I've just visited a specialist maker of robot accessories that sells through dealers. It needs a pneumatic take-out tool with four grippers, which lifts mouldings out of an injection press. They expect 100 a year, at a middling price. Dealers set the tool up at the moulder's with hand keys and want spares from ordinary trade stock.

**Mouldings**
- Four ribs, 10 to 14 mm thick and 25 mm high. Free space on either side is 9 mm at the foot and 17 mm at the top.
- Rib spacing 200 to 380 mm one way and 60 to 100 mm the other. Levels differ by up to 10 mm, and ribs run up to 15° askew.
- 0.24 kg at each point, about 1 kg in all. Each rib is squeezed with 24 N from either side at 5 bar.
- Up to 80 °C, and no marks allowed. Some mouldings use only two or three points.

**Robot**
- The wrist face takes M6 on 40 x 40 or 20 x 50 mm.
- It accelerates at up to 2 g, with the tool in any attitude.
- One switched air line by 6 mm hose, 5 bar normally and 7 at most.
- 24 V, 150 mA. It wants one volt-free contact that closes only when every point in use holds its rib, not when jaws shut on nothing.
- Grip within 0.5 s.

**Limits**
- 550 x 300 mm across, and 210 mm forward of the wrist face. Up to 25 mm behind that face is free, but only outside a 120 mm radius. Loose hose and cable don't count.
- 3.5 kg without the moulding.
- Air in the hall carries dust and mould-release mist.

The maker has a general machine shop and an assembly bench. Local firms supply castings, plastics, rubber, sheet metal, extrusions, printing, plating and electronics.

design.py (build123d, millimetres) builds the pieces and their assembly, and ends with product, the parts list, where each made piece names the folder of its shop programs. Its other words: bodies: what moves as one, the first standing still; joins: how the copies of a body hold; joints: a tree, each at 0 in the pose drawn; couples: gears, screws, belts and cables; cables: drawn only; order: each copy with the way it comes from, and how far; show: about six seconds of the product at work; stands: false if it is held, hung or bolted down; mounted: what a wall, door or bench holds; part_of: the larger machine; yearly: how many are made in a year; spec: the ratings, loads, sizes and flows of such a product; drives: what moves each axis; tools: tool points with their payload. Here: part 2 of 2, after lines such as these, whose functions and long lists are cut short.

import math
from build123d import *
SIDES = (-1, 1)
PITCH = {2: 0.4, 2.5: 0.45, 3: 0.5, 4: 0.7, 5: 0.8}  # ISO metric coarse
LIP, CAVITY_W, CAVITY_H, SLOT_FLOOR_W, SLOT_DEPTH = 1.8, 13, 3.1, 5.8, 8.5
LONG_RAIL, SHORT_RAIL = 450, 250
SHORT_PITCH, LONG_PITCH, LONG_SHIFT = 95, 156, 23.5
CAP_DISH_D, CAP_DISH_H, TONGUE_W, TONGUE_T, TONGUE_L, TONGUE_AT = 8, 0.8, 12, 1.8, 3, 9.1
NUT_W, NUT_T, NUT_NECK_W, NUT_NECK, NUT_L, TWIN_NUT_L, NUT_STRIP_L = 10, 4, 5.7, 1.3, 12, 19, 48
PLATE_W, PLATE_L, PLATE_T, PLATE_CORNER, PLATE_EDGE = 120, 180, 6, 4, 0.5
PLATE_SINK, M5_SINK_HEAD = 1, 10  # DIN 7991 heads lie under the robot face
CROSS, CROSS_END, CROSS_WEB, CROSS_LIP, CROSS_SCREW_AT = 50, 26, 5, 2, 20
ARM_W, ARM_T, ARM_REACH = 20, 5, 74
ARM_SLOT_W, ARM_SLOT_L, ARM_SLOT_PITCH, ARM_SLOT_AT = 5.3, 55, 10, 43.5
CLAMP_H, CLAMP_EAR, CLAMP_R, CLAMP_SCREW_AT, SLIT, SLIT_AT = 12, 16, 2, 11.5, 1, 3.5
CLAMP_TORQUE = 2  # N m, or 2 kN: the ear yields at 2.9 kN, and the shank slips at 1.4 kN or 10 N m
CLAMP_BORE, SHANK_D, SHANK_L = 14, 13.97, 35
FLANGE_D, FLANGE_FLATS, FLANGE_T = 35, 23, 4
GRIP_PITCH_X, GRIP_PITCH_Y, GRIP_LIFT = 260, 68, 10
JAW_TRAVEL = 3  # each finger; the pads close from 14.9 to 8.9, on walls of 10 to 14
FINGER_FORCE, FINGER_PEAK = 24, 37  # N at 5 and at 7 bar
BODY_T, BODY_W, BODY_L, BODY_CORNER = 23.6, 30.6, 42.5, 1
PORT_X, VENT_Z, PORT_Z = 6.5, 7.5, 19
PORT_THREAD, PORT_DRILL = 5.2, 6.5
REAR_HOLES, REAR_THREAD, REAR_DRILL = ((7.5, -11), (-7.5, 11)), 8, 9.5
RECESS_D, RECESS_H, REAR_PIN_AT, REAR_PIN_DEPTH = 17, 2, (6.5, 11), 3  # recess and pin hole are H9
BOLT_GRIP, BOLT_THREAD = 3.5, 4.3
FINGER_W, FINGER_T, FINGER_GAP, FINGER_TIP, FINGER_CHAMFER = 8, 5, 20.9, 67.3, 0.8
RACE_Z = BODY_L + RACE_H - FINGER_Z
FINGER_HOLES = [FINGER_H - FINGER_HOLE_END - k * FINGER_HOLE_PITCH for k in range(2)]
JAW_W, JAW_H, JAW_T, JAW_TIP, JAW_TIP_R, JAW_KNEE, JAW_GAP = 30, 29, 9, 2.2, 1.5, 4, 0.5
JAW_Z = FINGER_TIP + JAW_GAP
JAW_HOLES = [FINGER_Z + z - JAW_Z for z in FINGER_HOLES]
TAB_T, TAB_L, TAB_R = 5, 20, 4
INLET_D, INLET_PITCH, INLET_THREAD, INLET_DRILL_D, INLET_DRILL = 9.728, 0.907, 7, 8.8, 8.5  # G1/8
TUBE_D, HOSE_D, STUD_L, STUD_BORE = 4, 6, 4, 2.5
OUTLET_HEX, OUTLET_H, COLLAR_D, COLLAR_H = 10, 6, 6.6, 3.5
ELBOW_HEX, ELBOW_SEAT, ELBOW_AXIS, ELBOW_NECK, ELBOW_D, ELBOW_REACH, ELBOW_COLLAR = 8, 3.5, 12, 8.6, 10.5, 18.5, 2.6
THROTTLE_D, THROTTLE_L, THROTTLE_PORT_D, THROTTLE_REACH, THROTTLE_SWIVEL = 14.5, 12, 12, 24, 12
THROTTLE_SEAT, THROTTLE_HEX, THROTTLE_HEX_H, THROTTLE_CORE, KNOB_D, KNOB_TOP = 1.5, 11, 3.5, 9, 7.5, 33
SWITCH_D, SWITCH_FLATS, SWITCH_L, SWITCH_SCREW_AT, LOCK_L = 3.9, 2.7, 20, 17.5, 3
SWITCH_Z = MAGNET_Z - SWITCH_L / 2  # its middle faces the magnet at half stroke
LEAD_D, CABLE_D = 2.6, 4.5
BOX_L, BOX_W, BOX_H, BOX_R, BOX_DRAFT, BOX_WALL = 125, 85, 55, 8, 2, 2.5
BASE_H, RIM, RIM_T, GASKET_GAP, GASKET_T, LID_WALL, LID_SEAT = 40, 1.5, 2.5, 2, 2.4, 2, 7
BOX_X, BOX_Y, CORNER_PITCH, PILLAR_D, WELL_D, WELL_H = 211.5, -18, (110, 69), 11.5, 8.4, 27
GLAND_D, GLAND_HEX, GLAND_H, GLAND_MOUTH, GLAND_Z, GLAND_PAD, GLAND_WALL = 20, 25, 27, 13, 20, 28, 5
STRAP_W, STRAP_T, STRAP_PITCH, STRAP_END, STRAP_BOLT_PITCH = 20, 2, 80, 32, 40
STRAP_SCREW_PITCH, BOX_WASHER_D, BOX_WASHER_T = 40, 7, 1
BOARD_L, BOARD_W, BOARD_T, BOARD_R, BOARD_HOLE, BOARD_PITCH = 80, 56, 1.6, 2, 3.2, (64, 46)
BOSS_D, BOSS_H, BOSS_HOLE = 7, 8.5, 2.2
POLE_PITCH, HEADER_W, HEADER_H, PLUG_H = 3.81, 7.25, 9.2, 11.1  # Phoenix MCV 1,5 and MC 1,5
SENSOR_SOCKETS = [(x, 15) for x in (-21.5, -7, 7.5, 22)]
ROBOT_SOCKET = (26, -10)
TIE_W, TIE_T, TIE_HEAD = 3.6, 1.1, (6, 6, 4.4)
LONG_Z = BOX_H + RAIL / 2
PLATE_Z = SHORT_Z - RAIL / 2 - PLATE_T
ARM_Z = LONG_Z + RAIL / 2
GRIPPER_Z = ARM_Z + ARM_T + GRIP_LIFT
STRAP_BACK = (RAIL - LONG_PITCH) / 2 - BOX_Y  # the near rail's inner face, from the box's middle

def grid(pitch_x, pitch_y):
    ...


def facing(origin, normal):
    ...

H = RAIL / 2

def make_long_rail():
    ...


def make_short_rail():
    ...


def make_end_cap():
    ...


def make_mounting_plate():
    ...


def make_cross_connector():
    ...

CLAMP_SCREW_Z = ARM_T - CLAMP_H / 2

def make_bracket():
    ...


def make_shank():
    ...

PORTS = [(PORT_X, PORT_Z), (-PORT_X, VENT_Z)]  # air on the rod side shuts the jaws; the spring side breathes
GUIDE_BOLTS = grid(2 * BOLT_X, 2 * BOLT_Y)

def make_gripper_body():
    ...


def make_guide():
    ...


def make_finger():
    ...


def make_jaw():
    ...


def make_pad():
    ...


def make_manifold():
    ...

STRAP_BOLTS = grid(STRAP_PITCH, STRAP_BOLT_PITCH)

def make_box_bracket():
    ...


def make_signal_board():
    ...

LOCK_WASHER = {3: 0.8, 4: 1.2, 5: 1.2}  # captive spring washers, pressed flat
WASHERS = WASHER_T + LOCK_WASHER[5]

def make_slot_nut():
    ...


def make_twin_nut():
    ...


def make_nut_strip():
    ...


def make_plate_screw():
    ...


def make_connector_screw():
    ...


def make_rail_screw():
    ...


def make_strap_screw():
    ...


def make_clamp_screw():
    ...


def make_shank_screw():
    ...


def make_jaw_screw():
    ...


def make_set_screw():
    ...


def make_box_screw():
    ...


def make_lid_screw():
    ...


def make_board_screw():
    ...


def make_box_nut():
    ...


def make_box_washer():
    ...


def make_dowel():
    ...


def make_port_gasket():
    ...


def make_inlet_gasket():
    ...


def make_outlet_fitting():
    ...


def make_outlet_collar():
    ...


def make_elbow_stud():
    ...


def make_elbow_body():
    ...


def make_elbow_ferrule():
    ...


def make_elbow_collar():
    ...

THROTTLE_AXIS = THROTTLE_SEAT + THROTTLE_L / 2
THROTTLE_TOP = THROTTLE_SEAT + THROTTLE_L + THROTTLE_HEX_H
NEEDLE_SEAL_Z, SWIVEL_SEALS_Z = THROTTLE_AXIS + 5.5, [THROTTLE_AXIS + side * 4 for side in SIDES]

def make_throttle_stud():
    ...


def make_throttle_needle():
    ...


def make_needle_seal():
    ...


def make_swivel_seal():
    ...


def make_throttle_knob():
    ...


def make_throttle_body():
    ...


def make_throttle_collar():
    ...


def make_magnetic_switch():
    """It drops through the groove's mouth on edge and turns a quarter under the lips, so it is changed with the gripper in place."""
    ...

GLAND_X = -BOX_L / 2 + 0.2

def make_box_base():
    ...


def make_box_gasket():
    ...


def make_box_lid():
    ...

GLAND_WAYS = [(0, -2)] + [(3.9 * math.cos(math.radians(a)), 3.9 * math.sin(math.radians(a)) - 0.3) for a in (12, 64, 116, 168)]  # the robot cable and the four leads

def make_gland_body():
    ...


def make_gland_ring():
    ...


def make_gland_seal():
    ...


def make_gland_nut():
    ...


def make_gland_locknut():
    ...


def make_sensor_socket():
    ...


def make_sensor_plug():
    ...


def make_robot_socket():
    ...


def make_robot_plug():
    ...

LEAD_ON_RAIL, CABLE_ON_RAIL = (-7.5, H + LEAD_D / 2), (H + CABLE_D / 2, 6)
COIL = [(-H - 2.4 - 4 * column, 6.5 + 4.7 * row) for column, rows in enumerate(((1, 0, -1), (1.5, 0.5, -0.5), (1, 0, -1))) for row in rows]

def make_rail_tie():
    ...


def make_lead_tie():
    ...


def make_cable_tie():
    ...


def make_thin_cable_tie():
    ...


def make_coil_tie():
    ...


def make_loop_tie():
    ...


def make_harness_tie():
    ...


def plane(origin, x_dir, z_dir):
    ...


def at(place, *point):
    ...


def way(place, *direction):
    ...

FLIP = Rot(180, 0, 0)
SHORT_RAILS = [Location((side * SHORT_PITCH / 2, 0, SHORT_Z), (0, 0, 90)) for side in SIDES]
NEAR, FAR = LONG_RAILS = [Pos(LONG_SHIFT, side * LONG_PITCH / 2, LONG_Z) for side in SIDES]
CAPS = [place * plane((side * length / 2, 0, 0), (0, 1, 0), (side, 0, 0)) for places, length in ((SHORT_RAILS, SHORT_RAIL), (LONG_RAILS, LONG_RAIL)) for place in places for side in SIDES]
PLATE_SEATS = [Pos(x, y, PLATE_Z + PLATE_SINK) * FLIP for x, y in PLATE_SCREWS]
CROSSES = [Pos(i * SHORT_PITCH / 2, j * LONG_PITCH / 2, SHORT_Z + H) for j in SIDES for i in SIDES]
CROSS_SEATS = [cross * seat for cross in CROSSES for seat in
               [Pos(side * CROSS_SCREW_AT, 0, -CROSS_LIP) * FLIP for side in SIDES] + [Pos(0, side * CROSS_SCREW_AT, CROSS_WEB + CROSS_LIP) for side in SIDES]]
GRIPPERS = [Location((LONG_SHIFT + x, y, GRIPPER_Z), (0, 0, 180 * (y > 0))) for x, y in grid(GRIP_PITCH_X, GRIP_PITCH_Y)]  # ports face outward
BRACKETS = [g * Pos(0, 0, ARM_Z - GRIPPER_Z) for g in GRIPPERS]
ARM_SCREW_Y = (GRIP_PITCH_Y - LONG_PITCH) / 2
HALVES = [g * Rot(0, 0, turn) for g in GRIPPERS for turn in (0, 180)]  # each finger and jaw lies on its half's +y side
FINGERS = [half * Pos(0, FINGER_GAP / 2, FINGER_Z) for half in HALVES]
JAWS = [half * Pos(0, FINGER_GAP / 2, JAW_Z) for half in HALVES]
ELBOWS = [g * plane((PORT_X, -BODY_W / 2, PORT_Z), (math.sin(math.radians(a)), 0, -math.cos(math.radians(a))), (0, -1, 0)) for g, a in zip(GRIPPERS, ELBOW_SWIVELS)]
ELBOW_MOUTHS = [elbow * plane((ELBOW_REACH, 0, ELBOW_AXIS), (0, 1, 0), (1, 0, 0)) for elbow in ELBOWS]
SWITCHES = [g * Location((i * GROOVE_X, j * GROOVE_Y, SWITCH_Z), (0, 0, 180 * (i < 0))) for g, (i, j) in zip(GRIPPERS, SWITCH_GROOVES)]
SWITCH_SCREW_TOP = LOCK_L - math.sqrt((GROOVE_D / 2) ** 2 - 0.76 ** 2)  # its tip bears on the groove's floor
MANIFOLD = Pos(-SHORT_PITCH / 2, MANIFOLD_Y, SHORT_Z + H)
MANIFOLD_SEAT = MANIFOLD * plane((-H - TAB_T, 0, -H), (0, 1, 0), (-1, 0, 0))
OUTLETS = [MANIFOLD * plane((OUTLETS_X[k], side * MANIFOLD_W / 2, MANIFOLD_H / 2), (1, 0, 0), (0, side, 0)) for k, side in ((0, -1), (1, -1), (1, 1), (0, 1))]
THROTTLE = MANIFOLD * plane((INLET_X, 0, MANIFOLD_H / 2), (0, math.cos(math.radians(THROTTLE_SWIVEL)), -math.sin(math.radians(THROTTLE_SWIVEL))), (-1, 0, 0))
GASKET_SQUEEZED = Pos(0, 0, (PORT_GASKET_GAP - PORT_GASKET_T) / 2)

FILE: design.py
THROTTLE_MOUTH = THROTTLE * plane((THROTTLE_REACH, 0, THROTTLE_AXIS), (0, 1, 0), (1, 0, 0))

STRAP = Pos(BOX_X, BOX_Y, BOX_H)
STRAP_SEATS = [STRAP * plane((side * STRAP_SCREW_PITCH / 2, STRAP_BACK + STRAP_T, H), (1, 0, 0), (0, 1, 0)) for side in SIDES]
BOX = STRAP * FLIP
BOARD = BOX * Pos(0, 0, BOX_WALL + BOSS_H)
SOCKETS = [BOARD * Pos(x, y, BOARD_T) for x, y in SENSOR_SOCKETS + [ROBOT_SOCKET]]
GLAND = BOX * plane((GLAND_X, 0, GLAND_Z), (0, 1, 0), (-1, 0, 0))

FAR_TIES_X, NEAR_TIES_X, COIL_TIES_X = (-19, 77.5, 84), (-21, -14.5, 74.5, 80.5), (-1, 16.5)
LOOP_R = 8


def on_rail(rail_place, x, y=0, z=0):
    return Pos(x, rail_place.position.Y + y, LONG_Z + z)


# Where the leads are tied: at each gripper's service loop, then twice in pairs, then all four
LOOPS = [plane((-84, -40, 85), (0, 0.8, -0.6), (0.6, -0.48, -0.64)),
         plane((137, -50, 85), (-1, 0, 0), (0, -1, 0)),
         plane((136, 40, 90), (-1, 0, 0), (0, 0.96, -0.28)),
         plane((-86, 37, 77), (0, 0.8, 0.6), (0.8, 0.36, -0.48))]
NEAR_PAIR, FAR_PAIR = plane((69.5, -56, 88.5), (1, 0, 0), (0, 1, 0)), plane((76, 54, 86.5), (1, 0, 0), (0, -1, 0))
HARNESS = plane((79, -1, 79), (1, 0, 0), (0, -0.6, -0.8))

if __name__ == "__main__":
    def copies_of(make, places):
        piece = make()
        return [place * piece for place in places]

    def each(*offsets, of=GRIPPERS):
        return [place * offset for place in of for offset in offsets]

    assembly = Compound(children=[
        Pos(0, 0, PLATE_Z) * make_mounting_plate(),  # Mounting plate-1
        *copies_of(make_short_rail, SHORT_RAILS),  # Short rail
        *copies_of(make_long_rail, LONG_RAILS),  # Long rail
        *copies_of(make_end_cap, CAPS),  # End cap
        *copies_of(make_plate_screw, PLATE_SEATS),  # Plate screw
        *copies_of(make_cross_connector, CROSSES),  # Cross connector
        *copies_of(make_connector_screw, CROSS_SEATS),  # Connector screw
        *copies_of(make_nut_strip, each(Pos(0, 0, CROSS_WEB + LIP) * FLIP, Location((0, 0, -LIP), (0, 0, 90)), of=CROSSES)),  # Nut strip
        *copies_of(make_slot_nut, each(Location((0, 0, PLATE_SINK - PLATE_T - LIP), (0, 0, 90)), of=PLATE_SEATS)),  # Slot nut
        *copies_of(make_slot_nut, [MANIFOLD_SEAT * Pos(0, 0, -TAB_T - LIP)] + each(Pos(0, 0, -STRAP_T - LIP), of=STRAP_SEATS)),  # Slot nut
        *copies_of(make_bracket, BRACKETS),  # Bracket
        *copies_of(make_rail_screw, each(*[Pos(side * ARM_SLOT_PITCH / 2, ARM_SCREW_Y, ARM_T) for side in SIDES], of=BRACKETS) + [MANIFOLD_SEAT]),  # Rail screw
        *copies_of(make_strap_screw, STRAP_SEATS),  # Strap screw
        *copies_of(make_twin_nut, each(Pos(0, ARM_SCREW_Y, -LIP), of=BRACKETS)),  # Twin nut
        *copies_of(make_clamp_screw, each(facing((CLAMP_SCREW_AT, ARM_W / 2, CLAMP_SCREW_Z), (0, 1, 0)), of=BRACKETS)),  # Clamp screw
        *copies_of(make_shank, GRIPPERS),  # Shank
        *copies_of(make_shank_screw, each(*[Pos(x, y, -FLANGE_T) * FLIP for x, y in REAR_HOLES])),  # Shank screw
        *copies_of(make_gripper_body, GRIPPERS),  # Gripper body
        *copies_of(make_dowel, each(Pos(*REAR_PIN_AT, -FLANGE_T))),  # Dowel
        *copies_of(make_guide, each(Pos(0, 0, BODY_L))),  # Guide
        *copies_of(make_finger, FINGERS),  # Finger
        *copies_of(make_jaw, JAWS),  # Jaw
        *copies_of(make_pad, each(plane((0, 0, JAW_H / 2), (1, 0, 0), (0, -1, 0)), of=JAWS)),  # Pad
        *copies_of(make_jaw_screw, each(*[facing((0, JAW_T, z), (0, 1, 0)) for z in JAW_HOLES], of=JAWS)),  # Jaw screw
        *copies_of(make_magnetic_switch, SWITCHES),  # Magnetic switch
        *copies_of(make_set_screw, each(facing((SWITCH_SCREW_TOP, 0, SWITCH_SCREW_AT), (1, 0, 0)), of=SWITCHES)),  # Switch screw
        *copies_of(make_elbow_stud, ELBOWS),  # Elbow stud
        *copies_of(make_elbow_body, ELBOWS),  # Elbow body
        *copies_of(make_elbow_ferrule, each(Pos(0, 0, -ELBOW_COLLAR), of=ELBOW_MOUTHS)),  # Elbow ferrule
        *copies_of(make_elbow_collar, ELBOW_MOUTHS),  # Elbow collar
        MANIFOLD * make_manifold(),  # Manifold-1
        *copies_of(make_outlet_fitting, OUTLETS),  # Outlet fitting
        *copies_of(make_outlet_collar, each(Pos(0, 0, OUTLET_H + COLLAR_H), of=OUTLETS)),  # Outlet collar
        *copies_of(make_port_gasket, each(GASKET_SQUEEZED, of=ELBOWS + OUTLETS)),  # Port gasket
        THROTTLE * GASKET_SQUEEZED * make_inlet_gasket(),  # Inlet gasket-1
        THROTTLE * make_throttle_stud(),  # Throttle stud-1
        THROTTLE * make_throttle_body(),  # Throttle body-1
        THROTTLE * make_throttle_needle(),  # Throttle needle-1
        THROTTLE * Pos(0, 0, NEEDLE_SEAL_Z) * make_needle_seal(),  # Needle seal-1
        *copies_of(make_swivel_seal, [THROTTLE * Pos(0, 0, z) for z in SWIVEL_SEALS_Z]),  # Swivel seal
        THROTTLE * Pos(0, 0, KNOB_TOP - 5) * make_throttle_knob(),  # Throttle knob-1
        THROTTLE_MOUTH * make_throttle_collar(),  # Throttle collar-1
        STRAP * make_box_bracket(),  # Box bracket-1
        BOX * make_box_base(),  # Box base-1
        BOX * Pos(0, 0, BASE_H - (GASKET_T - GASKET_GAP) / 2) * make_box_gasket(),  # Box gasket-1
        BOX * Pos(0, 0, BASE_H) * make_box_lid(),  # Box lid-1
        *copies_of(make_lid_screw, [BOX * Pos(x, y, BASE_H + LID_SEAT) for x, y in grid(*CORNER_PITCH)]),  # Lid screw
        *copies_of(make_box_screw, [STRAP * Pos(x, y, STRAP_T) for x, y in STRAP_BOLTS]),  # Box screw
        *copies_of(make_box_washer, [BOX * Pos(x, y, BOX_WALL) for x, y in STRAP_BOLTS]),  # Box washer
        *copies_of(make_box_nut, [BOX * Pos(x, y, BOX_WALL + BOX_WASHER_T) for x, y in STRAP_BOLTS]),  # Box nut
        GLAND * GASKET_SQUEEZED * make_gland_ring(),  # Gland ring-1
        GLAND * make_gland_body(),  # Gland body-1
        GLAND * make_gland_seal(),  # Gland seal-1
        GLAND * make_gland_nut(),  # Gland nut-1
        GLAND * Pos(0, 0, -GLAND_WALL) * FLIP * make_gland_locknut(),  # Gland locknut-1
        BOARD * make_signal_board(),  # Signal board-1
        *copies_of(make_board_screw, [BOARD * Pos(x, y, BOARD_T) for x, y in grid(*BOARD_PITCH)]),  # Board screw
        *copies_of(make_sensor_socket, SOCKETS[:4]),  # Sensor socket
        *copies_of(make_sensor_plug, each(Pos(0, 0, HEADER_H), of=SOCKETS[:4])),  # Sensor plug
        SOCKETS[4] * make_robot_socket(),  # Robot socket-1
        SOCKETS[4] * Pos(0, 0, HEADER_H) * make_robot_plug(),  # Robot plug-1
        on_rail(FAR, FAR_TIES_X[0]) * make_lead_tie(),  # Lead tie-1
        *copies_of(make_rail_tie, [on_rail(FAR, FAR_TIES_X[1]) * FLIP, on_rail(FAR, FAR_TIES_X[2])]),  # Rail tie
        on_rail(NEAR, NEAR_TIES_X[0]) * make_thin_cable_tie(),  # Thin cable tie-1
        *copies_of(make_cable_tie, [on_rail(NEAR, x) for x in NEAR_TIES_X[1:]]),  # Cable tie
        *copies_of(make_coil_tie, [on_rail(NEAR, x) for x in COIL_TIES_X]),  # Coil tie
        *copies_of(make_loop_tie, each(Rot(0, 0, 90), of=LOOPS) + [NEAR_PAIR, FAR_PAIR]),  # Loop tie
        HARNESS * make_harness_tie(),  # Harness tie-1
    ])


# ---------------------------------------------------------------- lines
def line(diameter, finish, *points):
    """A hose or cable through (body, point) or (body, point, direction); a direction that is left out follows from the neighbours."""
    spots = [Vector(p[1]) for p in points]
    through = []
    for k, point in enumerate(points):
        back, ahead = spots[k] - spots[max(k - 1, 0)], spots[min(k + 1, len(spots) - 1)] - spots[k]
        heading = Vector(point[2]) if len(point) > 2 else back * ahead.length ** 2 + ahead * back.length ** 2 if back.length and ahead.length else back + ahead
        through.append([point[0], [round(v, 2) for v in spots[k]], [round(v, 3) for v in heading.normalized()]])
    return {"d": diameter, "finish": finish, "through": through}


def on(body, *points):
    return [(body, p[:3], p[3]) if len(p) > 3 else (body, p) for p in points]


def by(body, place, *point, sense=1):
    """A point of a line that runs along a place's z."""
    return body, at(place, *point), way(place, 0, 0, sense)


def along_rail(body, rail_place, across, *xs):
    return [(body, at(on_rail(rail_place, x, *across), 0, 0, 0), (xs[-1] - xs[0], 0, 0)) for x in xs]


def from_switch(k):
    """A lead leaves its groove, passes the flange and makes a tied service loop."""
    body, loop, side = f"gripper {k + 1}", LOOPS[k], LEAD_D / 2 + 0.05
    return [by(body, SWITCHES[k], 0, 0, 0, sense=-1), (body, at(SWITCHES[k], 3.3, 0, -SWITCH_Z), way(SWITCHES[k], 0.55, 0, -1)), by(body, loop, 0, side, 0),
            (body, at(loop, LOOP_R, side, LOOP_R), way(loop, 1, 0, 0)), by(body, loop, 2 * LOOP_R, 0, 0, sense=-1), (body, at(loop, LOOP_R, -side, -LOOP_R), way(loop, -1, 0, 0)), by(body, loop, 0, -side, 0)]


def into_box(k, drop):
    """A lead goes from the harness tie through the gland and arches to its plug."""
    x, y = grid(LEAD_D + 0.05, LEAD_D + 0.05)[k]
    socket = SOCKETS[k]
    return [by("near rail", HARNESS, x, y, 0), *on("near rail", drop), by("near rail", GLAND, *GLAND_WAYS[k + 1], GLAND_H + 3, sense=-1), by("near rail", GLAND, *GLAND_WAYS[k + 1], -GLAND_WALL - 8, sense=-1),
            ("near rail", at(socket, -LOOP_R - 2, -4, HEADER_H + PLUG_H + LOOP_R + 2), way(socket, 1, 0.4, 0)), by("near rail", socket, 0, 0, HEADER_H + PLUG_H - 1, sense=-1)]


def tube(k, *points):
    mouth, body = ELBOW_MOUTHS[k], f"gripper {k + 1}"
    return line(TUBE_D, "clear", by("frame", OUTLETS[k], 0, 0, 1), by("frame", OUTLETS[k], 0, 0, OUTLET_H + COLLAR_H + 2), *points, by(body, mouth, 0, 0, 2, sense=-1), by(body, mouth, 0, 0, -13, sense=-1))


def strand(k, sense):
    return along_rail("near rail", NEAR, COIL[k], *(COIL_TIES_X[0] - 2, COIL_TIES_X[1] + 2)[::sense])


IN_TOP_SLOT, IN_SIDE_SLOT = (0, H - 2), H - 2.6
X, Y, Z = (1, 0, 0), (0, 1, 0), (0, 0, 1)
BACK_X, BACK_Z = (-1, 0, 0), (0, 0, -1)
# The tubes are cut to length for the moulding in hand. They follow the fine setting and any move inward; for a wider moulding the setter pushes in longer ones.
AIR_LINES = [
    line(HOSE_D, "#1460d8 plastic", by("frame", THROTTLE_MOUTH, 0, 0, -15), by("frame", THROTTLE_MOUTH, 0, 0, 6),
         *on("frame", (-79, 66, 43), (-96, 110, 33), (-140, 160, 22), (-178, 188, 15), (-212, 200, 8), (-250, 197, 3.2), (-286, 180, 3.2))),
    tube(0, *on("frame", (-63, -38, 58.5)), *on("bracket 1", (-77, -54, 64), (-90, -60.5, 78))),
    tube(1, *on("frame", (-45, -34, 62), (-43, -52, 67.5)), *along_rail("near rail", NEAR, (IN_SIDE_SLOT, 0), -26, 40, 100), *on("slider 2", (119, -62, 70.5), (134, -60, 85))),
    tube(2, *on("frame", (-42.5, 50, 66.5)), *along_rail("far rail", FAR, (-IN_SIDE_SLOT, 0), -24, 40, 102), *on("slider 3", (122, 62, 71), (135, 61, 84))),
    tube(3, *on("frame", (-61, 44, 61)), *on("bracket 4", (-73, 57, 69), (-88, 61, 82))),
]
LEADS = [
    line(LEAD_D, "#ddd8c8 plastic", *from_switch(0), *on("near rail", (-75, -49, 79), (-64, -60, 81), (-52, -76, 82.5)), *along_rail("near rail", NEAR, LEAD_ON_RAIL, -34, 10, 54),
         *on("near rail", (66.5, -73, 84)), by("near rail", NEAR_PAIR, -1.35, 0, 0), *on("near rail", (68, -25, 89), (69, -1, 90), (73, 9, 92, (0.8, 0.6, 0.2)), (77.6, 6, 86.5)), *into_box(0, (88, -16, 48))),
    line(LEAD_D, "#ddd8c8 plastic", *from_switch(1), *on("near rail", (133, -67, 82.5), (120, -77, 81), (104, -78, 80.5), (88, -77, 83), (78, -72, 84.6)),
         by("near rail", NEAR_PAIR, 1.35, 0, 0), *on("near rail", (71, -25, 89), (72, -1, 90), (76, 9, 92, (0.8, 0.6, 0.2)), (80.4, 6, 86.5)), *into_box(1, (91, -16, 50))),
    line(LEAD_D, "#ddd8c8 plastic", *from_switch(2), *on("far rail", (131, 56, 89), (118, 70, 86), (104, 77.5, 80.5)), *along_rail("far rail", FAR, IN_TOP_SLOT, 90, 76),
         *on("far rail", (67, 75, 83.5), (70, 65, 87)), by("far rail", FAR_PAIR, 1.35, 0, 0), *on("far rail", (77, 24, 86)), *into_box(2, (91, -13, 47))),
    line(LEAD_D, "#ddd8c8 plastic", *from_switch(3), *on("far rail", (-70, 46, 70), (-52, 53, 75), (-37, 63, 82)), *along_rail("far rail", FAR, LEAD_ON_RAIL, -22, -16),
         *on("far rail", (6, 77, 81), (30, 78, 80), (54, 77, 81.5), (66, 68, 84.5)), by("far rail", FAR_PAIR, -1.35, 0, 0), *on("far rail", (74, 24, 86)), *into_box(3, (88, -13, 45))),
]
ROBOT_CABLE = line(
    CABLE_D, "#8e9094 plastic", by("near rail", SOCKETS[4], 0, 0, HEADER_H + PLUG_H - 1), ("near rail", at(SOCKETS[4], -16, 0, HEADER_H + PLUG_H + 16), BACK_X),
    by("near rail", GLAND, *GLAND_WAYS[0], -GLAND_WALL - 10), by("near rail", GLAND, *GLAND_WAYS[0], GLAND_H + 2),
    *on("near rail", (106, -30, 40), (104, -50, 58)), *along_rail("near rail", NEAR, CABLE_ON_RAIL, 84, 30, -25),
    *on("near rail", (-45, -60, 85), (-66, -62, 92), (-80, -76, 90), (-72, -94, 78), (-50, -98, 70), (-25, -95, 69)), *strand(2, 1),
    *on("near rail", (40, -96, 69), (58, -101, 70), (71, -101, 82), (56, -98, 94), (36, -94, 86)), *strand(0, -1),
    *on("near rail", (-18, -95, 85), (-34, -98, 94), (-48, -100, 83), (-37, -102, 70), (-19, -99, 70)), *strand(5, 1),
    *on("near rail", (34, -105, 65), (52, -113, 58), (67, -117, 69), (56, -114, 86), (36, -103, 84)), *strand(3, -1),
    *on("near rail", (-16, -102, 87), (-28, -106, 92), (-38, -109, 80), (-29, -108, 67), (-15, -103, 68)), *strand(8, 1),
    *on("near rail", (33, -110, 62), (54, -119, 54), (71, -122, 66), (60, -120, 83), (38, -108, 82)), *strand(6, -1),
    *on("near rail", (-17, -106, 80), (-30, -115, 72), (-24, -120, 58), (-11, -111, 63)), *strand(7, 1),
    *on("near rail", (36, -104, 74), (52, -112, 68)), *on("frame", (62, -137, 50), (73, -166, 29), (88, -190, 13), (113, -217, 2.4), (136, -256, 2.4)))


# ---------------------------------------------------------------- product
def named(piece, *numbers):
    return [f"{piece}-{n}" for n in numbers]


def nth(piece, n, count=1):
    """The copies of a piece in the n-th of several like groups, each with count of them."""
    return named(piece, *range((n - 1) * count + 1, n * count + 1))


def made(folder, material, finish, **more):
    return {"folder": folder, "material": material, "finish": finish, **more}


def bought(name, material, finish, grams, *threads, **more):
    return {"bought": name, "material": material, "finish": finish, "grams": grams, **({"threads": list(threads)} if threads else {}), **more}


def thread(male, size, start, end, pitch=None):
    return {"male": male, "d": size, "pitch": pitch or PITCH[size], "from": list(start), "to": list(end)}


def stud(size, length, pitch=None):
    return thread(True, size, (0, 0, 0), (0, 0, -length), pitch)


def nut_threads(*xs):
    return [thread(False, 5, (x, 0, NUT_NECK), (x, 0, -NUT_T)) for x in xs]


def put(copies, direction, travel):
    return {"put": copies, "from": list(direction), "travel": travel}


def group(name, direction, travel, *steps):
    return [{"group": name, "steps": list(steps)}, put(["@" + name], direction, travel)]


ALLOY, SATIN, BRIGHT, STEEL = "aluminium 6061-T6", "anodised aluminium", "aluminium", "stainless steel"
ELBOW, OUTLET = "slim push-in swivel elbow PL4-M5, black, 10 bar", "compact push-in fitting M5, 4 mm tube, straight, 10 bar"
THROTTLE_NAME, GLAND_NAME = "push-in throttle elbow G1/8, 6 mm tube, with needle and lock nut, 10 bar", "cable gland M20 x 1.5 with five-way seal, nylon, IP68"
NEEDLE_THREAD = (4, (0, 0, THROTTLE_TOP + 3.5), (0, 0, NEEDLE_SEAL_Z + 1.5), 0.5)
BOX_NAME = "junction box 125 x 85 x 55, ABS with clear PC lid and gasket, IP66"
GRIPPER_NAME = "pneumatic parallel gripper (finger cylinder) MHZ2-16S or equal, bore 16, stroke 6, single acting, normally open, magnetic piston, 24 N a finger, 7 bar"
PIECES = {
    "Mounting plate": made("mounting_plate", ALLOY, BRIGHT),
    "Short rail": made("short_rail", "aluminium 6063-T6", SATIN),
    "Long rail": made("long_rail", "aluminium 6063-T6", SATIN),
    "Cross connector": made("cross_connector", ALLOY, SATIN),
    "Bracket": made("bracket", ALLOY, SATIN),
    "Shank": made("shank", ALLOY, SATIN),
    "Jaw": made("jaw", ALLOY, BRIGHT),
    "Pad": made("pad", "silicone", "#c8492b rubber"),
    "Manifold": made("manifold", ALLOY, SATIN),
    "Box bracket": made("box_bracket", "stainless steel 304", STEEL),
    "Signal board": made("signal_board", "FR4", "green plastic"),
    "Gripper body": bought(GRIPPER_NAME, "aluminium 6063-T6", SATIN, 64, *[thread(False, 4, (x, y, 0), (x, y, REAR_THREAD)) for x, y in REAR_HOLES],
                           *[thread(False, 2.5, (x, y, BODY_L), (x, y, BODY_L - BOLT_THREAD)) for x, y in GUIDE_BOLTS],
                           *[thread(False, 5, (x, -BODY_W / 2, z), (x, PORT_THREAD - BODY_W / 2, z)) for x, z in PORTS]),
    "Guide": bought(GRIPPER_NAME, "stainless steel 420", "steel", 37, *[thread(True, 2.5, (x, y, 0), (x, y, -BOLT_GRIP)) for x, y in GUIDE_BOLTS]),
    "Finger": bought(GRIPPER_NAME, "stainless steel 420", STEEL, 10, *[thread(False, 3, (0, FINGER_T, z), (0, 0, z)) for z in FINGER_HOLES]),
    "End cap": bought("end cap for slotted profile 25 x 25, slot 6, blue nylon", "PA6", "#3a62a8 plastic", 2.4),
    "Plate screw": bought("countersunk socket screw M5x12, DIN 7991, 8.8", "steel", "nickel", 2.2, thread(True, 5, (0, 0, -3), (0, 0, -12))),
    "Connector screw": bought("socket cap screw M5x16 with captive spring and flat washer, 8.8", "steel", "nickel", 5, stud(5, 16 - WASHERS)),
    "Rail screw": bought("socket cap screw M5x14 with captive spring and flat washer, 8.8", "steel", "nickel", 4.7, stud(5, 14 - WASHERS)),
    "Strap screw": bought("socket cap screw M5x10 with captive spring and flat washer, 8.8", "steel", "nickel", 4.1, stud(5, 10 - WASHERS)),
    "Slot nut": bought("slide-in T-slot nut, slot 6, M5, steel", "mild steel", "zinc steel", 3.6, *nut_threads(0)),
    "Twin nut": bought("slide-in T-slot nut, slot 6, 2 x M5 at 10, steel", "mild steel", "zinc steel", 5.3, *nut_threads(-ARM_SLOT_PITCH / 2, ARM_SLOT_PITCH / 2)),
    "Nut strip": bought("slide-in T-slot nut, slot 6, 2 x M5 at 40, steel", "mild steel", "zinc steel", 15.9, *nut_threads(-CROSS_SCREW_AT, CROSS_SCREW_AT)),
    "Clamp screw": bought(f"socket cap screw M5x20 with captive spring washer, 8.8, tightened to {CLAMP_TORQUE} N m", "steel", "nickel", 5, stud(5, 20 - LOCK_WASHER[5])),
    "Shank screw": bought("socket cap screw M4x12 with captive spring washer, 8.8", "steel", "nickel", 2.4, stud(4, 12 - LOCK_WASHER[4])),
    "Jaw screw": bought("socket cap screw M3x8 with captive spring washer, A2", STEEL, STEEL, 1, stud(3, 8 - LOCK_WASHER[3])),
    "Switch screw": {"bought": "ISO4026 M2x3", "finish": STEEL},
    "Dowel": bought("dowel pin 3 h8 x 6, steel, ISO 2338", "steel", "steel", 0.33),
    "Magnetic switch": bought("solid-state gripper switch with a taught window, drop-in for a 4 mm round groove, 3 to 30 mT, 0.1 mm, three-wire PNP, 24 V 50 mA", "pbt", "#ddd8c8 plastic", 1,
                              thread(False, 2, (SWITCH_FLATS / 2, 0, SWITCH_SCREW_AT), (-SWITCH_FLATS / 2, 0, SWITCH_SCREW_AT))),
    "Elbow stud": bought(ELBOW, "brass", "nickel", 2.3, stud(5, STUD_L)),
    "Elbow body": bought(ELBOW, "pbt", "black plastic", 1.9),
    "Elbow ferrule": bought(ELBOW, "brass", "nickel", 0.4),
    "Elbow collar": bought(ELBOW, "pom", "black plastic", 0.2),
    "Port gasket": bought("flat sealing washer for M5 fittings, 8 x 5 x 1", "rubber NBR", "black rubber", 0.02),
    "Inlet gasket": bought("flat sealing washer for G1/8 fittings, 13.5 x 9.7 x 1", "rubber NBR", "black rubber", 0.05),
    "Outlet fitting": bought(OUTLET, "brass", "brass", 3.6, stud(5, STUD_L)),
    "Outlet collar": bought(OUTLET, "pom", "white plastic", 0.2),
    "Throttle stud": bought(THROTTLE_NAME, "brass", "nickel", 12.8, stud(INLET_D, INLET_THREAD - 1.5, INLET_PITCH), thread(False, *NEEDLE_THREAD)),
    "Throttle body": bought(THROTTLE_NAME, "pbt", "black plastic", 3.2),
    "Throttle needle": bought(THROTTLE_NAME, "brass", "brass", 2.4, thread(True, *NEEDLE_THREAD)),
    "Needle seal": bought(THROTTLE_NAME, "rubber NBR", "black rubber", 0.01),
    "Swivel seal": bought(THROTTLE_NAME, "rubber NBR", "black rubber", 0.025),
    "Throttle knob": bought(THROTTLE_NAME, "brass", "nickel", 1.4),
    "Throttle collar": bought(THROTTLE_NAME, "pom", "#1e55e0 plastic", 0.5),
    "Box base": bought(BOX_NAME, "ABS", "#e9e1dc plastic", 70, *[thread(False, 4, (x, y, BASE_H), (x, y, WELL_H + 2)) for x, y in grid(*CORNER_PITCH)]),
    "Box gasket": bought("lid gasket for junction box 125 x 85", "rubber EPDM", "black rubber", 3.5),
    "Box lid": bought("clear lid for junction box 125 x 85", "PC", "clear", 41),
    "Lid screw": bought("socket cap screw M4x16, ISO 4762, A2", STEEL, STEEL, 2.6, stud(4, 16)),
    "Box screw": {"bought": "ISO7045 M3x10", "finish": STEEL},
    "Box washer": bought("bonded sealing washer M3, 7 x 3.1 x 1, steel ring with a rubber lip", "mild steel", "zinc steel", 0.2),
    "Box nut": {"bought": "ISO10511 M3"},
    "Board screw": {"bought": "TAPPING 2.9x9.5"},
    "Gland body": bought(GLAND_NAME, "pa6", "#e4e7ea plastic", 6.9, stud(GLAND_D, GLAND_WALL + 7, 1.5)),
    "Gland ring": bought("flat sealing washer for M20 glands, 24 x 20 x 1", "rubber NBR", "black rubber", 0.15),
    "Gland seal": bought(GLAND_NAME, "rubber NBR", "black rubber", 2.6),
    "Gland nut": bought(GLAND_NAME, "pa6", "#e4e7ea plastic", 4.6),
    "Gland locknut": bought("gland locknut M20 x 1.5, nylon", "pa6", "#e4e7ea plastic", 1.5, thread(False, GLAND_D, (0, 0, 0), (0, 0, 5), 1.5)),
    "Sensor socket": bought("keyed header, 3 poles, 3.81 mm, upright, 160 V 8 A", "pa66", "#2f9a55 plastic", 0.95),
    "Sensor plug": bought("keyed screw-terminal plug, 3 poles, 3.81 mm, 160 V 8 A", "pa66", "#2f9a55 plastic", 2.3),
    "Robot socket": bought("keyed header, 4 poles, 3.81 mm, upright, 160 V 8 A", "pa66", "#2f9a55 plastic", 1.2),
    "Robot plug": bought("keyed screw-terminal plug, 4 poles, 3.81 mm, 160 V 8 A", "pa66", "#2f9a55 plastic", 3),
    "Lead tie": bought("cable tie 2.5 x 160, nylon, 80 N", "pa66", "black plastic", 0.4, flexible=True),
    "Thin cable tie": bought("cable tie 2.5 x 200, nylon, 80 N", "pa66", "black plastic", 0.4, flexible=True),
    "Rail tie": bought("cable tie 3.6 x 140, nylon, 180 N", "pa66", "black plastic", 0.6, flexible=True),
    "Cable tie": bought("cable tie 3.6 x 200, nylon, 180 N", "pa66", "black plastic", 0.6, flexible=True),
    "Coil tie": bought("cable tie 3.6 x 300, nylon, 180 N", "pa66", "white plastic", 0.7, flexible=True),
    "Loop tie": bought("cable tie 2.5 x 100, nylon, 80 N", "pa66", "black plastic", 0.14, flexible=True),
    "Harness tie": bought("cable tie 2.5 x 120, nylon, 80 N", "pa66", "black plastic", 0.15, flexible=True),
}

BODIES = {"frame": ["Mounting plate-1"]}
JOINTS, COUPLES, DRIVES, TOOLS = [], [], [], []
JOINS = [[f"End cap-{k + 1}", name, "press"] for k, name in enumerate(n for n in named("Short rail", 1, 2) + named("Long rail", 1, 2) for _ in SIDES)]

JOINS += [["Throttle knob-1", "Throttle needle-1", "press"]]
JOINS += [[socket, "Signal board-1", "solder"] for socket in nth("Sensor socket", 1, 4) + ["Robot socket-1"]]
JOINS += [[p, s, "press"] for p, s in zip(nth("Sensor plug", 1, 4) + ["Robot plug-1"], nth("Sensor socket", 1, 4) + ["Robot socket-1"])]
RAIL_TIES = [["Thin cable tie-1"] + nth("Cable tie", 1, 3) + nth("Coil tie", 1, 2), ["Lead tie-1"] + nth("Rail tie", 1, 2)]
BOX_COPIES = [f"{p}-1" for p in ("Box bracket", "Box base", "Box gasket", "Box lid", "Gland ring", "Gland body", "Gland seal", "Gland nut", "Gland locknut", "Signal board", "Robot socket", "Robot plug")]
BOX_COPIES += [c for p in ("Lid screw", "Box screw", "Box washer", "Box nut", "Board screw", "Sensor socket", "Sensor plug") for c in nth(p, 1, 4)] + nth("Strap screw", 1, 2) + named("Slot nut", 10, 11)

# Hand settings end where a slot nut meets an end cap's tongue, or where two neighbours meet. Raised shanks pass over the box and the manifold.
RAIL_OUT = SHORT_RAIL / 2 - TONGUE_L - LONG_PITCH / 2 - NUT_STRIP_L / 2
JAWS_MEET = GRIP_PITCH_Y - FINGER_GAP - 2 * (JAW_T + LOCK_WASHER[3] + 3)
TO_CAP = (LONG_RAIL - GRIP_PITCH_X - TWIN_NUT_L) / 2 - TONGUE_L
TO_RAIL = -ARM_SCREW_Y - H - ARM_W / 2
TO_TIE = [min(abs(x - g.position.X) for x in ties) - (ARM_W + TIE_HEAD[0]) / 2 for g, ties in zip(GRIPPERS, [NEAR_TIES_X] * 2 + [FAR_TIES_X] * 2)]
RAIL_RANGES = [(-RAIL_OUT, JAWS_MEET), (-JAWS_MEET, RAIL_OUT)]
X_RANGES = [(-TO_CAP, TO_TIE[0]), (-TO_TIE[1], TO_CAP), (-TO_TIE[2], TO_CAP), (-TO_CAP, TO_TIE[3])]  # with the ties cut a bracket slides on to its neighbour
Y_RANGES = [(STRAP_T * (n == 2) - TO_RAIL, JAWS_MEET) for n in range(1, 5)]  # the second clamp meets the box bracket first
SHANK_END = GRIPPER_Z - FLANGE_T - SHANK_L
SHANK_UP = ARM_Z + ARM_T - CLAMP_H - SHANK_END  # it still fills its clamp
SHANK_DOWN = GRIP_LIFT - FLANGE_T - LOCK_WASHER[4] - 4  # the heads of its M4 screws meet the clamp
RAISED = {f"shank {n}.slide": SHANK_UP for n in range(1, 5)}

for r, name in ((1, "near rail"), (2, "far rail")):
    BODIES[name] = [f"Long rail-{r}"] + nth("End cap", r + 2, 2) + nth("Cross connector", r, 2) + nth("Connector screw", r, 8) + nth("Nut strip", r, 4) + RAIL_TIES[r - 1] + [f"Loop tie-{r + 4}"]
    JOINS += [[t, f"Long rail-{r}", "tie"] for t in RAIL_TIES[r - 1]]
    JOINTS.append({"name": name, "type": "slide", "on": "frame", "moves": name, "at": at(CROSSES[2 * r - 2], 0, 0, 0), "axis": Y, "range": RAIL_RANGES[r - 1], "after": RAISED,
                   "holds_by": [f"Cross connector-{2 * r - 1}", "Short rail-1"]})
BODIES["near rail"] += BOX_COPIES + ["Harness tie-1"]

GRIP_FORCE, GRIP_PEAK = 2 * FINGER_FORCE, 2 * FINGER_PEAK  # one piston drives both fingers
for n, (g, bracket) in enumerate(zip(GRIPPERS, BRACKETS), 1):
    r = (n + 1) // 2
    BODIES[f"slider {n}"] = nth("Twin nut", n) + nth("Rail screw", n, 2)
    BODIES[f"bracket {n}"] = nth("Bracket", n) + nth("Clamp screw", n)
    BODIES[f"gripper {n}"] = [c for p, count in (
        ("Gripper body", 1), ("Guide", 1), ("Shank", 1), ("Shank screw", 2), ("Dowel", 1), ("Magnetic switch", 1), ("Switch screw", 1),
        ("Port gasket", 1), ("Elbow stud", 1), ("Elbow body", 1), ("Elbow ferrule", 1), ("Elbow collar", 1), ("Loop tie", 1)) for c in nth(p, n, count)]
    JOINS.append([f"Dowel-{n}", f"Shank-{n}", "press"])
    JOINTS += [
        {"name": f"bracket x {n}", "type": "slide", "on": ("near rail", "far rail")[r - 1], "moves": f"slider {n}", "at": at(bracket, 0, ARM_SCREW_Y, -LIP), "axis": X, "range": X_RANGES[n - 1],
         "after": RAISED, "holds_by": [f"Twin nut-{n}", f"Long rail-{r}"]},
        {"name": f"bracket y {n}", "type": "slide", "on": f"slider {n}", "moves": f"bracket {n}", "at": at(bracket, 0, ARM_SCREW_Y, ARM_T / 2), "axis": way(g, 0, 1, 0), "range": Y_RANGES[n - 1],
         "after": RAISED, "holds_by": [f"Rail screw-{2 * n}", f"Bracket-{n}"]},
        {"name": f"shank {n}", "type": "turn-slide", "on": f"bracket {n}", "moves": f"gripper {n}", "at": at(bracket, 0, 0, CLAMP_SCREW_Z), "axis": Z,
         "range": {"slide": [-SHANK_DOWN, SHANK_UP], "turn": [-180, 180]}, "comes_out": True, "holds_by": [f"Bracket-{n}", f"Shank-{n}"]}]
    DRIVES.append({"joint": f"grip {n}", "by": [f"Gripper body-{n}", f"Finger-{2 * n - 1}"], "rated": GRIP_FORCE, "peak": GRIP_PEAK, "speed": 30, "brake": False})
    COUPLES.append({"follows": f"finger {2 * n}", "drive": f"grip {n}", "ratio": 1, "between": named("Finger", 2 * n, 2 * n - 1)})  # by the gripper's own two levers
    TOOLS.append({"on": f"Guide-{n}", "at": at(g, 0, 0, JAW_Z + JAW_H / 2), "payload_kg": 0.24})
    for k, joint in ((2 * n - 1, f"grip {n}"), (2 * n, f"finger {2 * n}")):
        half, finger = HALVES[k - 1], f"finger {k}"
        BODIES[finger] = [c for p, count in (("Finger", 1), ("Jaw", 1), ("Pad", 1), ("Jaw screw", 2)) for c in nth(p, k, count)]
        JOINS.append([f"Pad-{k}", f"Jaw-{k}", "glue"])  # primed, with silicone adhesive
        JOINTS.append({"name": joint, "type": "slide", "on": f"gripper {n}", "moves": finger, "at": at(FINGERS[k - 1], 0, 0, RACE_Z), "axis": way(half, 0, -1, 0), "range": [0, JAW_TRAVEL]})


def gripper_steps(n):
    """Fits gripper n on the bench with its jaws, shank, switch and elbow, and clamps it in its bracket there, where a straight driver reaches the clamp screw."""
    g, halves = GRIPPERS[n - 1], [(k, HALVES[k - 1]) for k in (2 * n - 1, 2 * n)]
    steps = [{"put": nth("Gripper body", n) + nth("Guide", n) + nth("Finger", n, 2)}]
    for k, half in halves:
        steps += group(f"jaw {k}", way(half, 0, 1, 0), 15, {"put": nth("Jaw", k)}, put(nth("Pad", k), way(half, 0, -1, 0), 10)) + [put(nth("Jaw screw", k, 2), way(half, 0, 1, 0), 12)]
    switch, outward = SWITCHES[n - 1], way(SWITCHES[n - 1], 1, 0, 0)
    steps += group(f"shank {n}", BACK_Z, 10, {"put": nth("Shank", n)}, put(nth("Dowel", n), Z, 8)) + [put(nth("Shank screw", n, 2), BACK_Z, 40)]
    steps += [{**put(nth("Magnetic switch", n), outward, 8), "turn": {"at": at(switch, 0, 0, 0), "axis": Z, "angle": 90}}, put(nth("Switch screw", n), outward, 6)]
    steps += [put(nth("Port gasket", n), way(g, 0, -1, 0), 5), put([f"Elbow {p}-{n}" for p in ("stud", "body", "ferrule", "collar")], way(g, 0, -1, 0), 10)]
    return steps + [put(nth("Bracket", n), BACK_Z, 35), put(nth("Clamp screw", n), way(g, 0, 1, 0), 22)]


def long_rail_steps(r):
    """Slides the nuts into long rail r and screws its two connectors on."""
    under = [8 * r - 7, 8 * r - 6, 8 * r - 3, 8 * r - 2]
    nuts = named("Nut strip", 4 * r - 3, 4 * r - 1) + nth("Twin nut", r, 2) + (named("Slot nut", 10, 11) if r == 1 else [])
    return [{"put": [f"Long rail-{r}"]}, put(nuts, X, 360), put(nth("Cross connector", r, 2), BACK_Z, 10), put(named("Connector screw", *under), BACK_Z, 20)]


ORDER = [{"put": ["Mounting plate-1"]}]
for s in (1, 2):
    nuts = named("Nut strip", 2 * s, 2 * s + 4) + nth("Slot nut", s, 4) + (["Slot nut-9"] if s == 1 else [])
    ORDER += group(f"short rail {s}", Z, 10, {"put": [f"Short rail-{s}"]}, put(nuts, Y, 235)) + [put(nth("Plate screw", s, 4), BACK_Z, 15)]
ORDER += group("manifold", Z, 30, {"put": ["Manifold-1"]}, *[put(nth("Port gasket", k + 4), way(OUTLETS[k - 1], 0, 0, 1), 5) for k in range(1, 5)], put(["Inlet gasket-1"], BACK_X, 5),
               *[put([f"Outlet fitting-{k}", f"Outlet collar-{k}"], way(OUTLETS[k - 1], 0, 0, 1), 10) for k in range(1, 5)],
               put([f"Throttle {p}-1" for p in ("stud", "body", "needle", "knob", "collar")] + ["Needle seal-1"] + nth("Swivel seal", 1, 2), BACK_X, 12)) + [put(["Rail screw-9"], BACK_X, 15)]
for r in (1, 2):
    ORDER += group(f"long rail {r}", Z, 15, *long_rail_steps(r)) + [put(named("Connector screw", 8 * r - 5, 8 * r - 4, 8 * r - 1, 8 * r), Z, 45)]
ORDER += group("box", Y, 20, {"put": ["Box base-1"]}, put(["Box bracket-1"], Z, 10), put(nth("Box screw", 1, 4), Z, 12), put(nth("Box washer", 1, 4), BACK_Z, 45), put(nth("Box nut", 1, 4), BACK_Z, 45),
               put(["Gland ring-1"], BACK_X, 5), put(named("Gland body", 1) + named("Gland seal", 1) + named("Gland nut", 1), BACK_X, 20), {"put": ["Gland locknut-1"], "path": [[12, 0, 0], [0, 0, -45]]},
               *group("board", BACK_Z, 45, {"put": ["Signal board-1"]}, put(nth("Sensor socket", 1, 4) + ["Robot socket-1"], BACK_Z, 10)), put(nth("Board screw", 1, 4), BACK_Z, 45))
ORDER += [put(nth("Strap screw", 1, 2), Y, 15)]
for n in range(1, 5):
    ORDER += group(f"gripper {n}", Z, 35, *gripper_steps(n)) + [put(nth("Rail screw", n, 2), Z, 15)]
ORDER += [put(nth("Sensor plug", 1, 4) + ["Robot plug-1"], BACK_Z, 35), put(["Box gasket-1"], BACK_Z, 10), put(["Box lid-1"], BACK_Z, 10), put(nth("Lid screw", 1, 4), BACK_Z, 30)]
ORDER += [{"put": [t], "in_place": "tied"} for t in RAIL_TIES[0] + RAIL_TIES[1] + nth("Loop tie", 1, 6) + ["Harness tie-1"]]
ORDER += [put([f"End cap-{k}"], way(cap, 0, 0, 1), 12) for k, cap in enumerate(CAPS, 1)]

SHUT, OPEN = [{f"grip {n}": value for n in range(1, 5)} for value in (JAW_TRAVEL, 0)]
NEXT_MOULDING = {"near rail": 5, "far rail": -5, "bracket x 1": 14, "bracket x 2": -14, "bracket x 3": -14, "bracket x 4": 14,  # a smaller one, which the tubes as cut can reach
                 **{f"bracket y {n}": 3 for n in range(1, 5)}, **{f"shank {n}.slide": 8 for n in range(1, 5)}}
CYCLE = [{"move": SHUT, "seconds": 0.4}, {"move": SHUT, "seconds": 0.6}, {"move": OPEN, "seconds": 0.4}, {"move": OPEN, "seconds": 0.3}]

product = {
    "name": "Four-gripper pneumatic take-out tool",
    "yearly": 100,
    "pieces": PIECES,
    "bodies": BODIES,
    "joins": JOINS,
    "joints": JOINTS,
    "couples": COUPLES,
    "drives": DRIVES,
    "tools": TOOLS,
    # Air: 2.5 to 7 bar from the robot's 3/2 valve, by the blue hose, the throttle and the manifold to the closing port of all four grippers.
    # Supply: 24 V DC, 90 mA, from the robot's I/O by two cores of the grey cable to J1, its 200 mA fuse and a diode against swapped cores. It feeds the four switches (12 mA and a 5 mA lamp each, by the three-core cream leads from J2 to J5) and the relay (8 mA).
    # Switches: they read the place of the gripper's own piston magnet from the field's direction. Each is taught a window 0.5 wide about the piston's place on the moulding, so it is off with the jaws open and with the jaws shut on nothing.
    # Signal: the relay's contact closes the other two cores when all four switches are on. Valve and stop button are the robot's.
    "cables": AIR_LINES + LEADS + [ROBOT_CABLE],
    "order": ORDER,
    "show": CYCLE + [{"move": NEXT_MOULDING, "seconds": 1.4}] + CYCLE + [{"move": dict.fromkeys(NEXT_MOULDING, 0), "seconds": 1.2}],
    "stands": False,
    "mounted": ["Mounting plate-1"],
    "part_of": "take-out robot of an injection-moulding machine",
    "spec": {"grams": 2700,
             "volts": 24,
             "flows": [{"of": "air", "bar": 7, "in": at(THROTTLE_MOUTH, 0, 0, -10), "out": at(outlet, 0, 0, 3), "bore": 1.5} for outlet in OUTLETS]
             + [{"of": "air", "bar": 7, "in": at(mouth, 0, 0, -9), "out": at(g, PORT_X, PORT_THREAD - BODY_W / 2, PORT_Z), "bore": 1} for g, mouth in zip(GRIPPERS, ELBOW_MOUTHS)],
             "work": [{"drive": f"grip {n}", "by": "fluid", "out": f"finger {2 * n}", "travel": JAW_TRAVEL, "newtons": GRIP_FORCE, "rated": GRIP_FORCE} for n in range(1, 5)],
             "loads": [{"in": f"Gripper body-{n}", "bar": 7} for n in range(1, 5)] + [{"in": "Manifold-1", "bar": 7}],
             "mates": [["Mounting plate-1", "holes 40"]]},
}
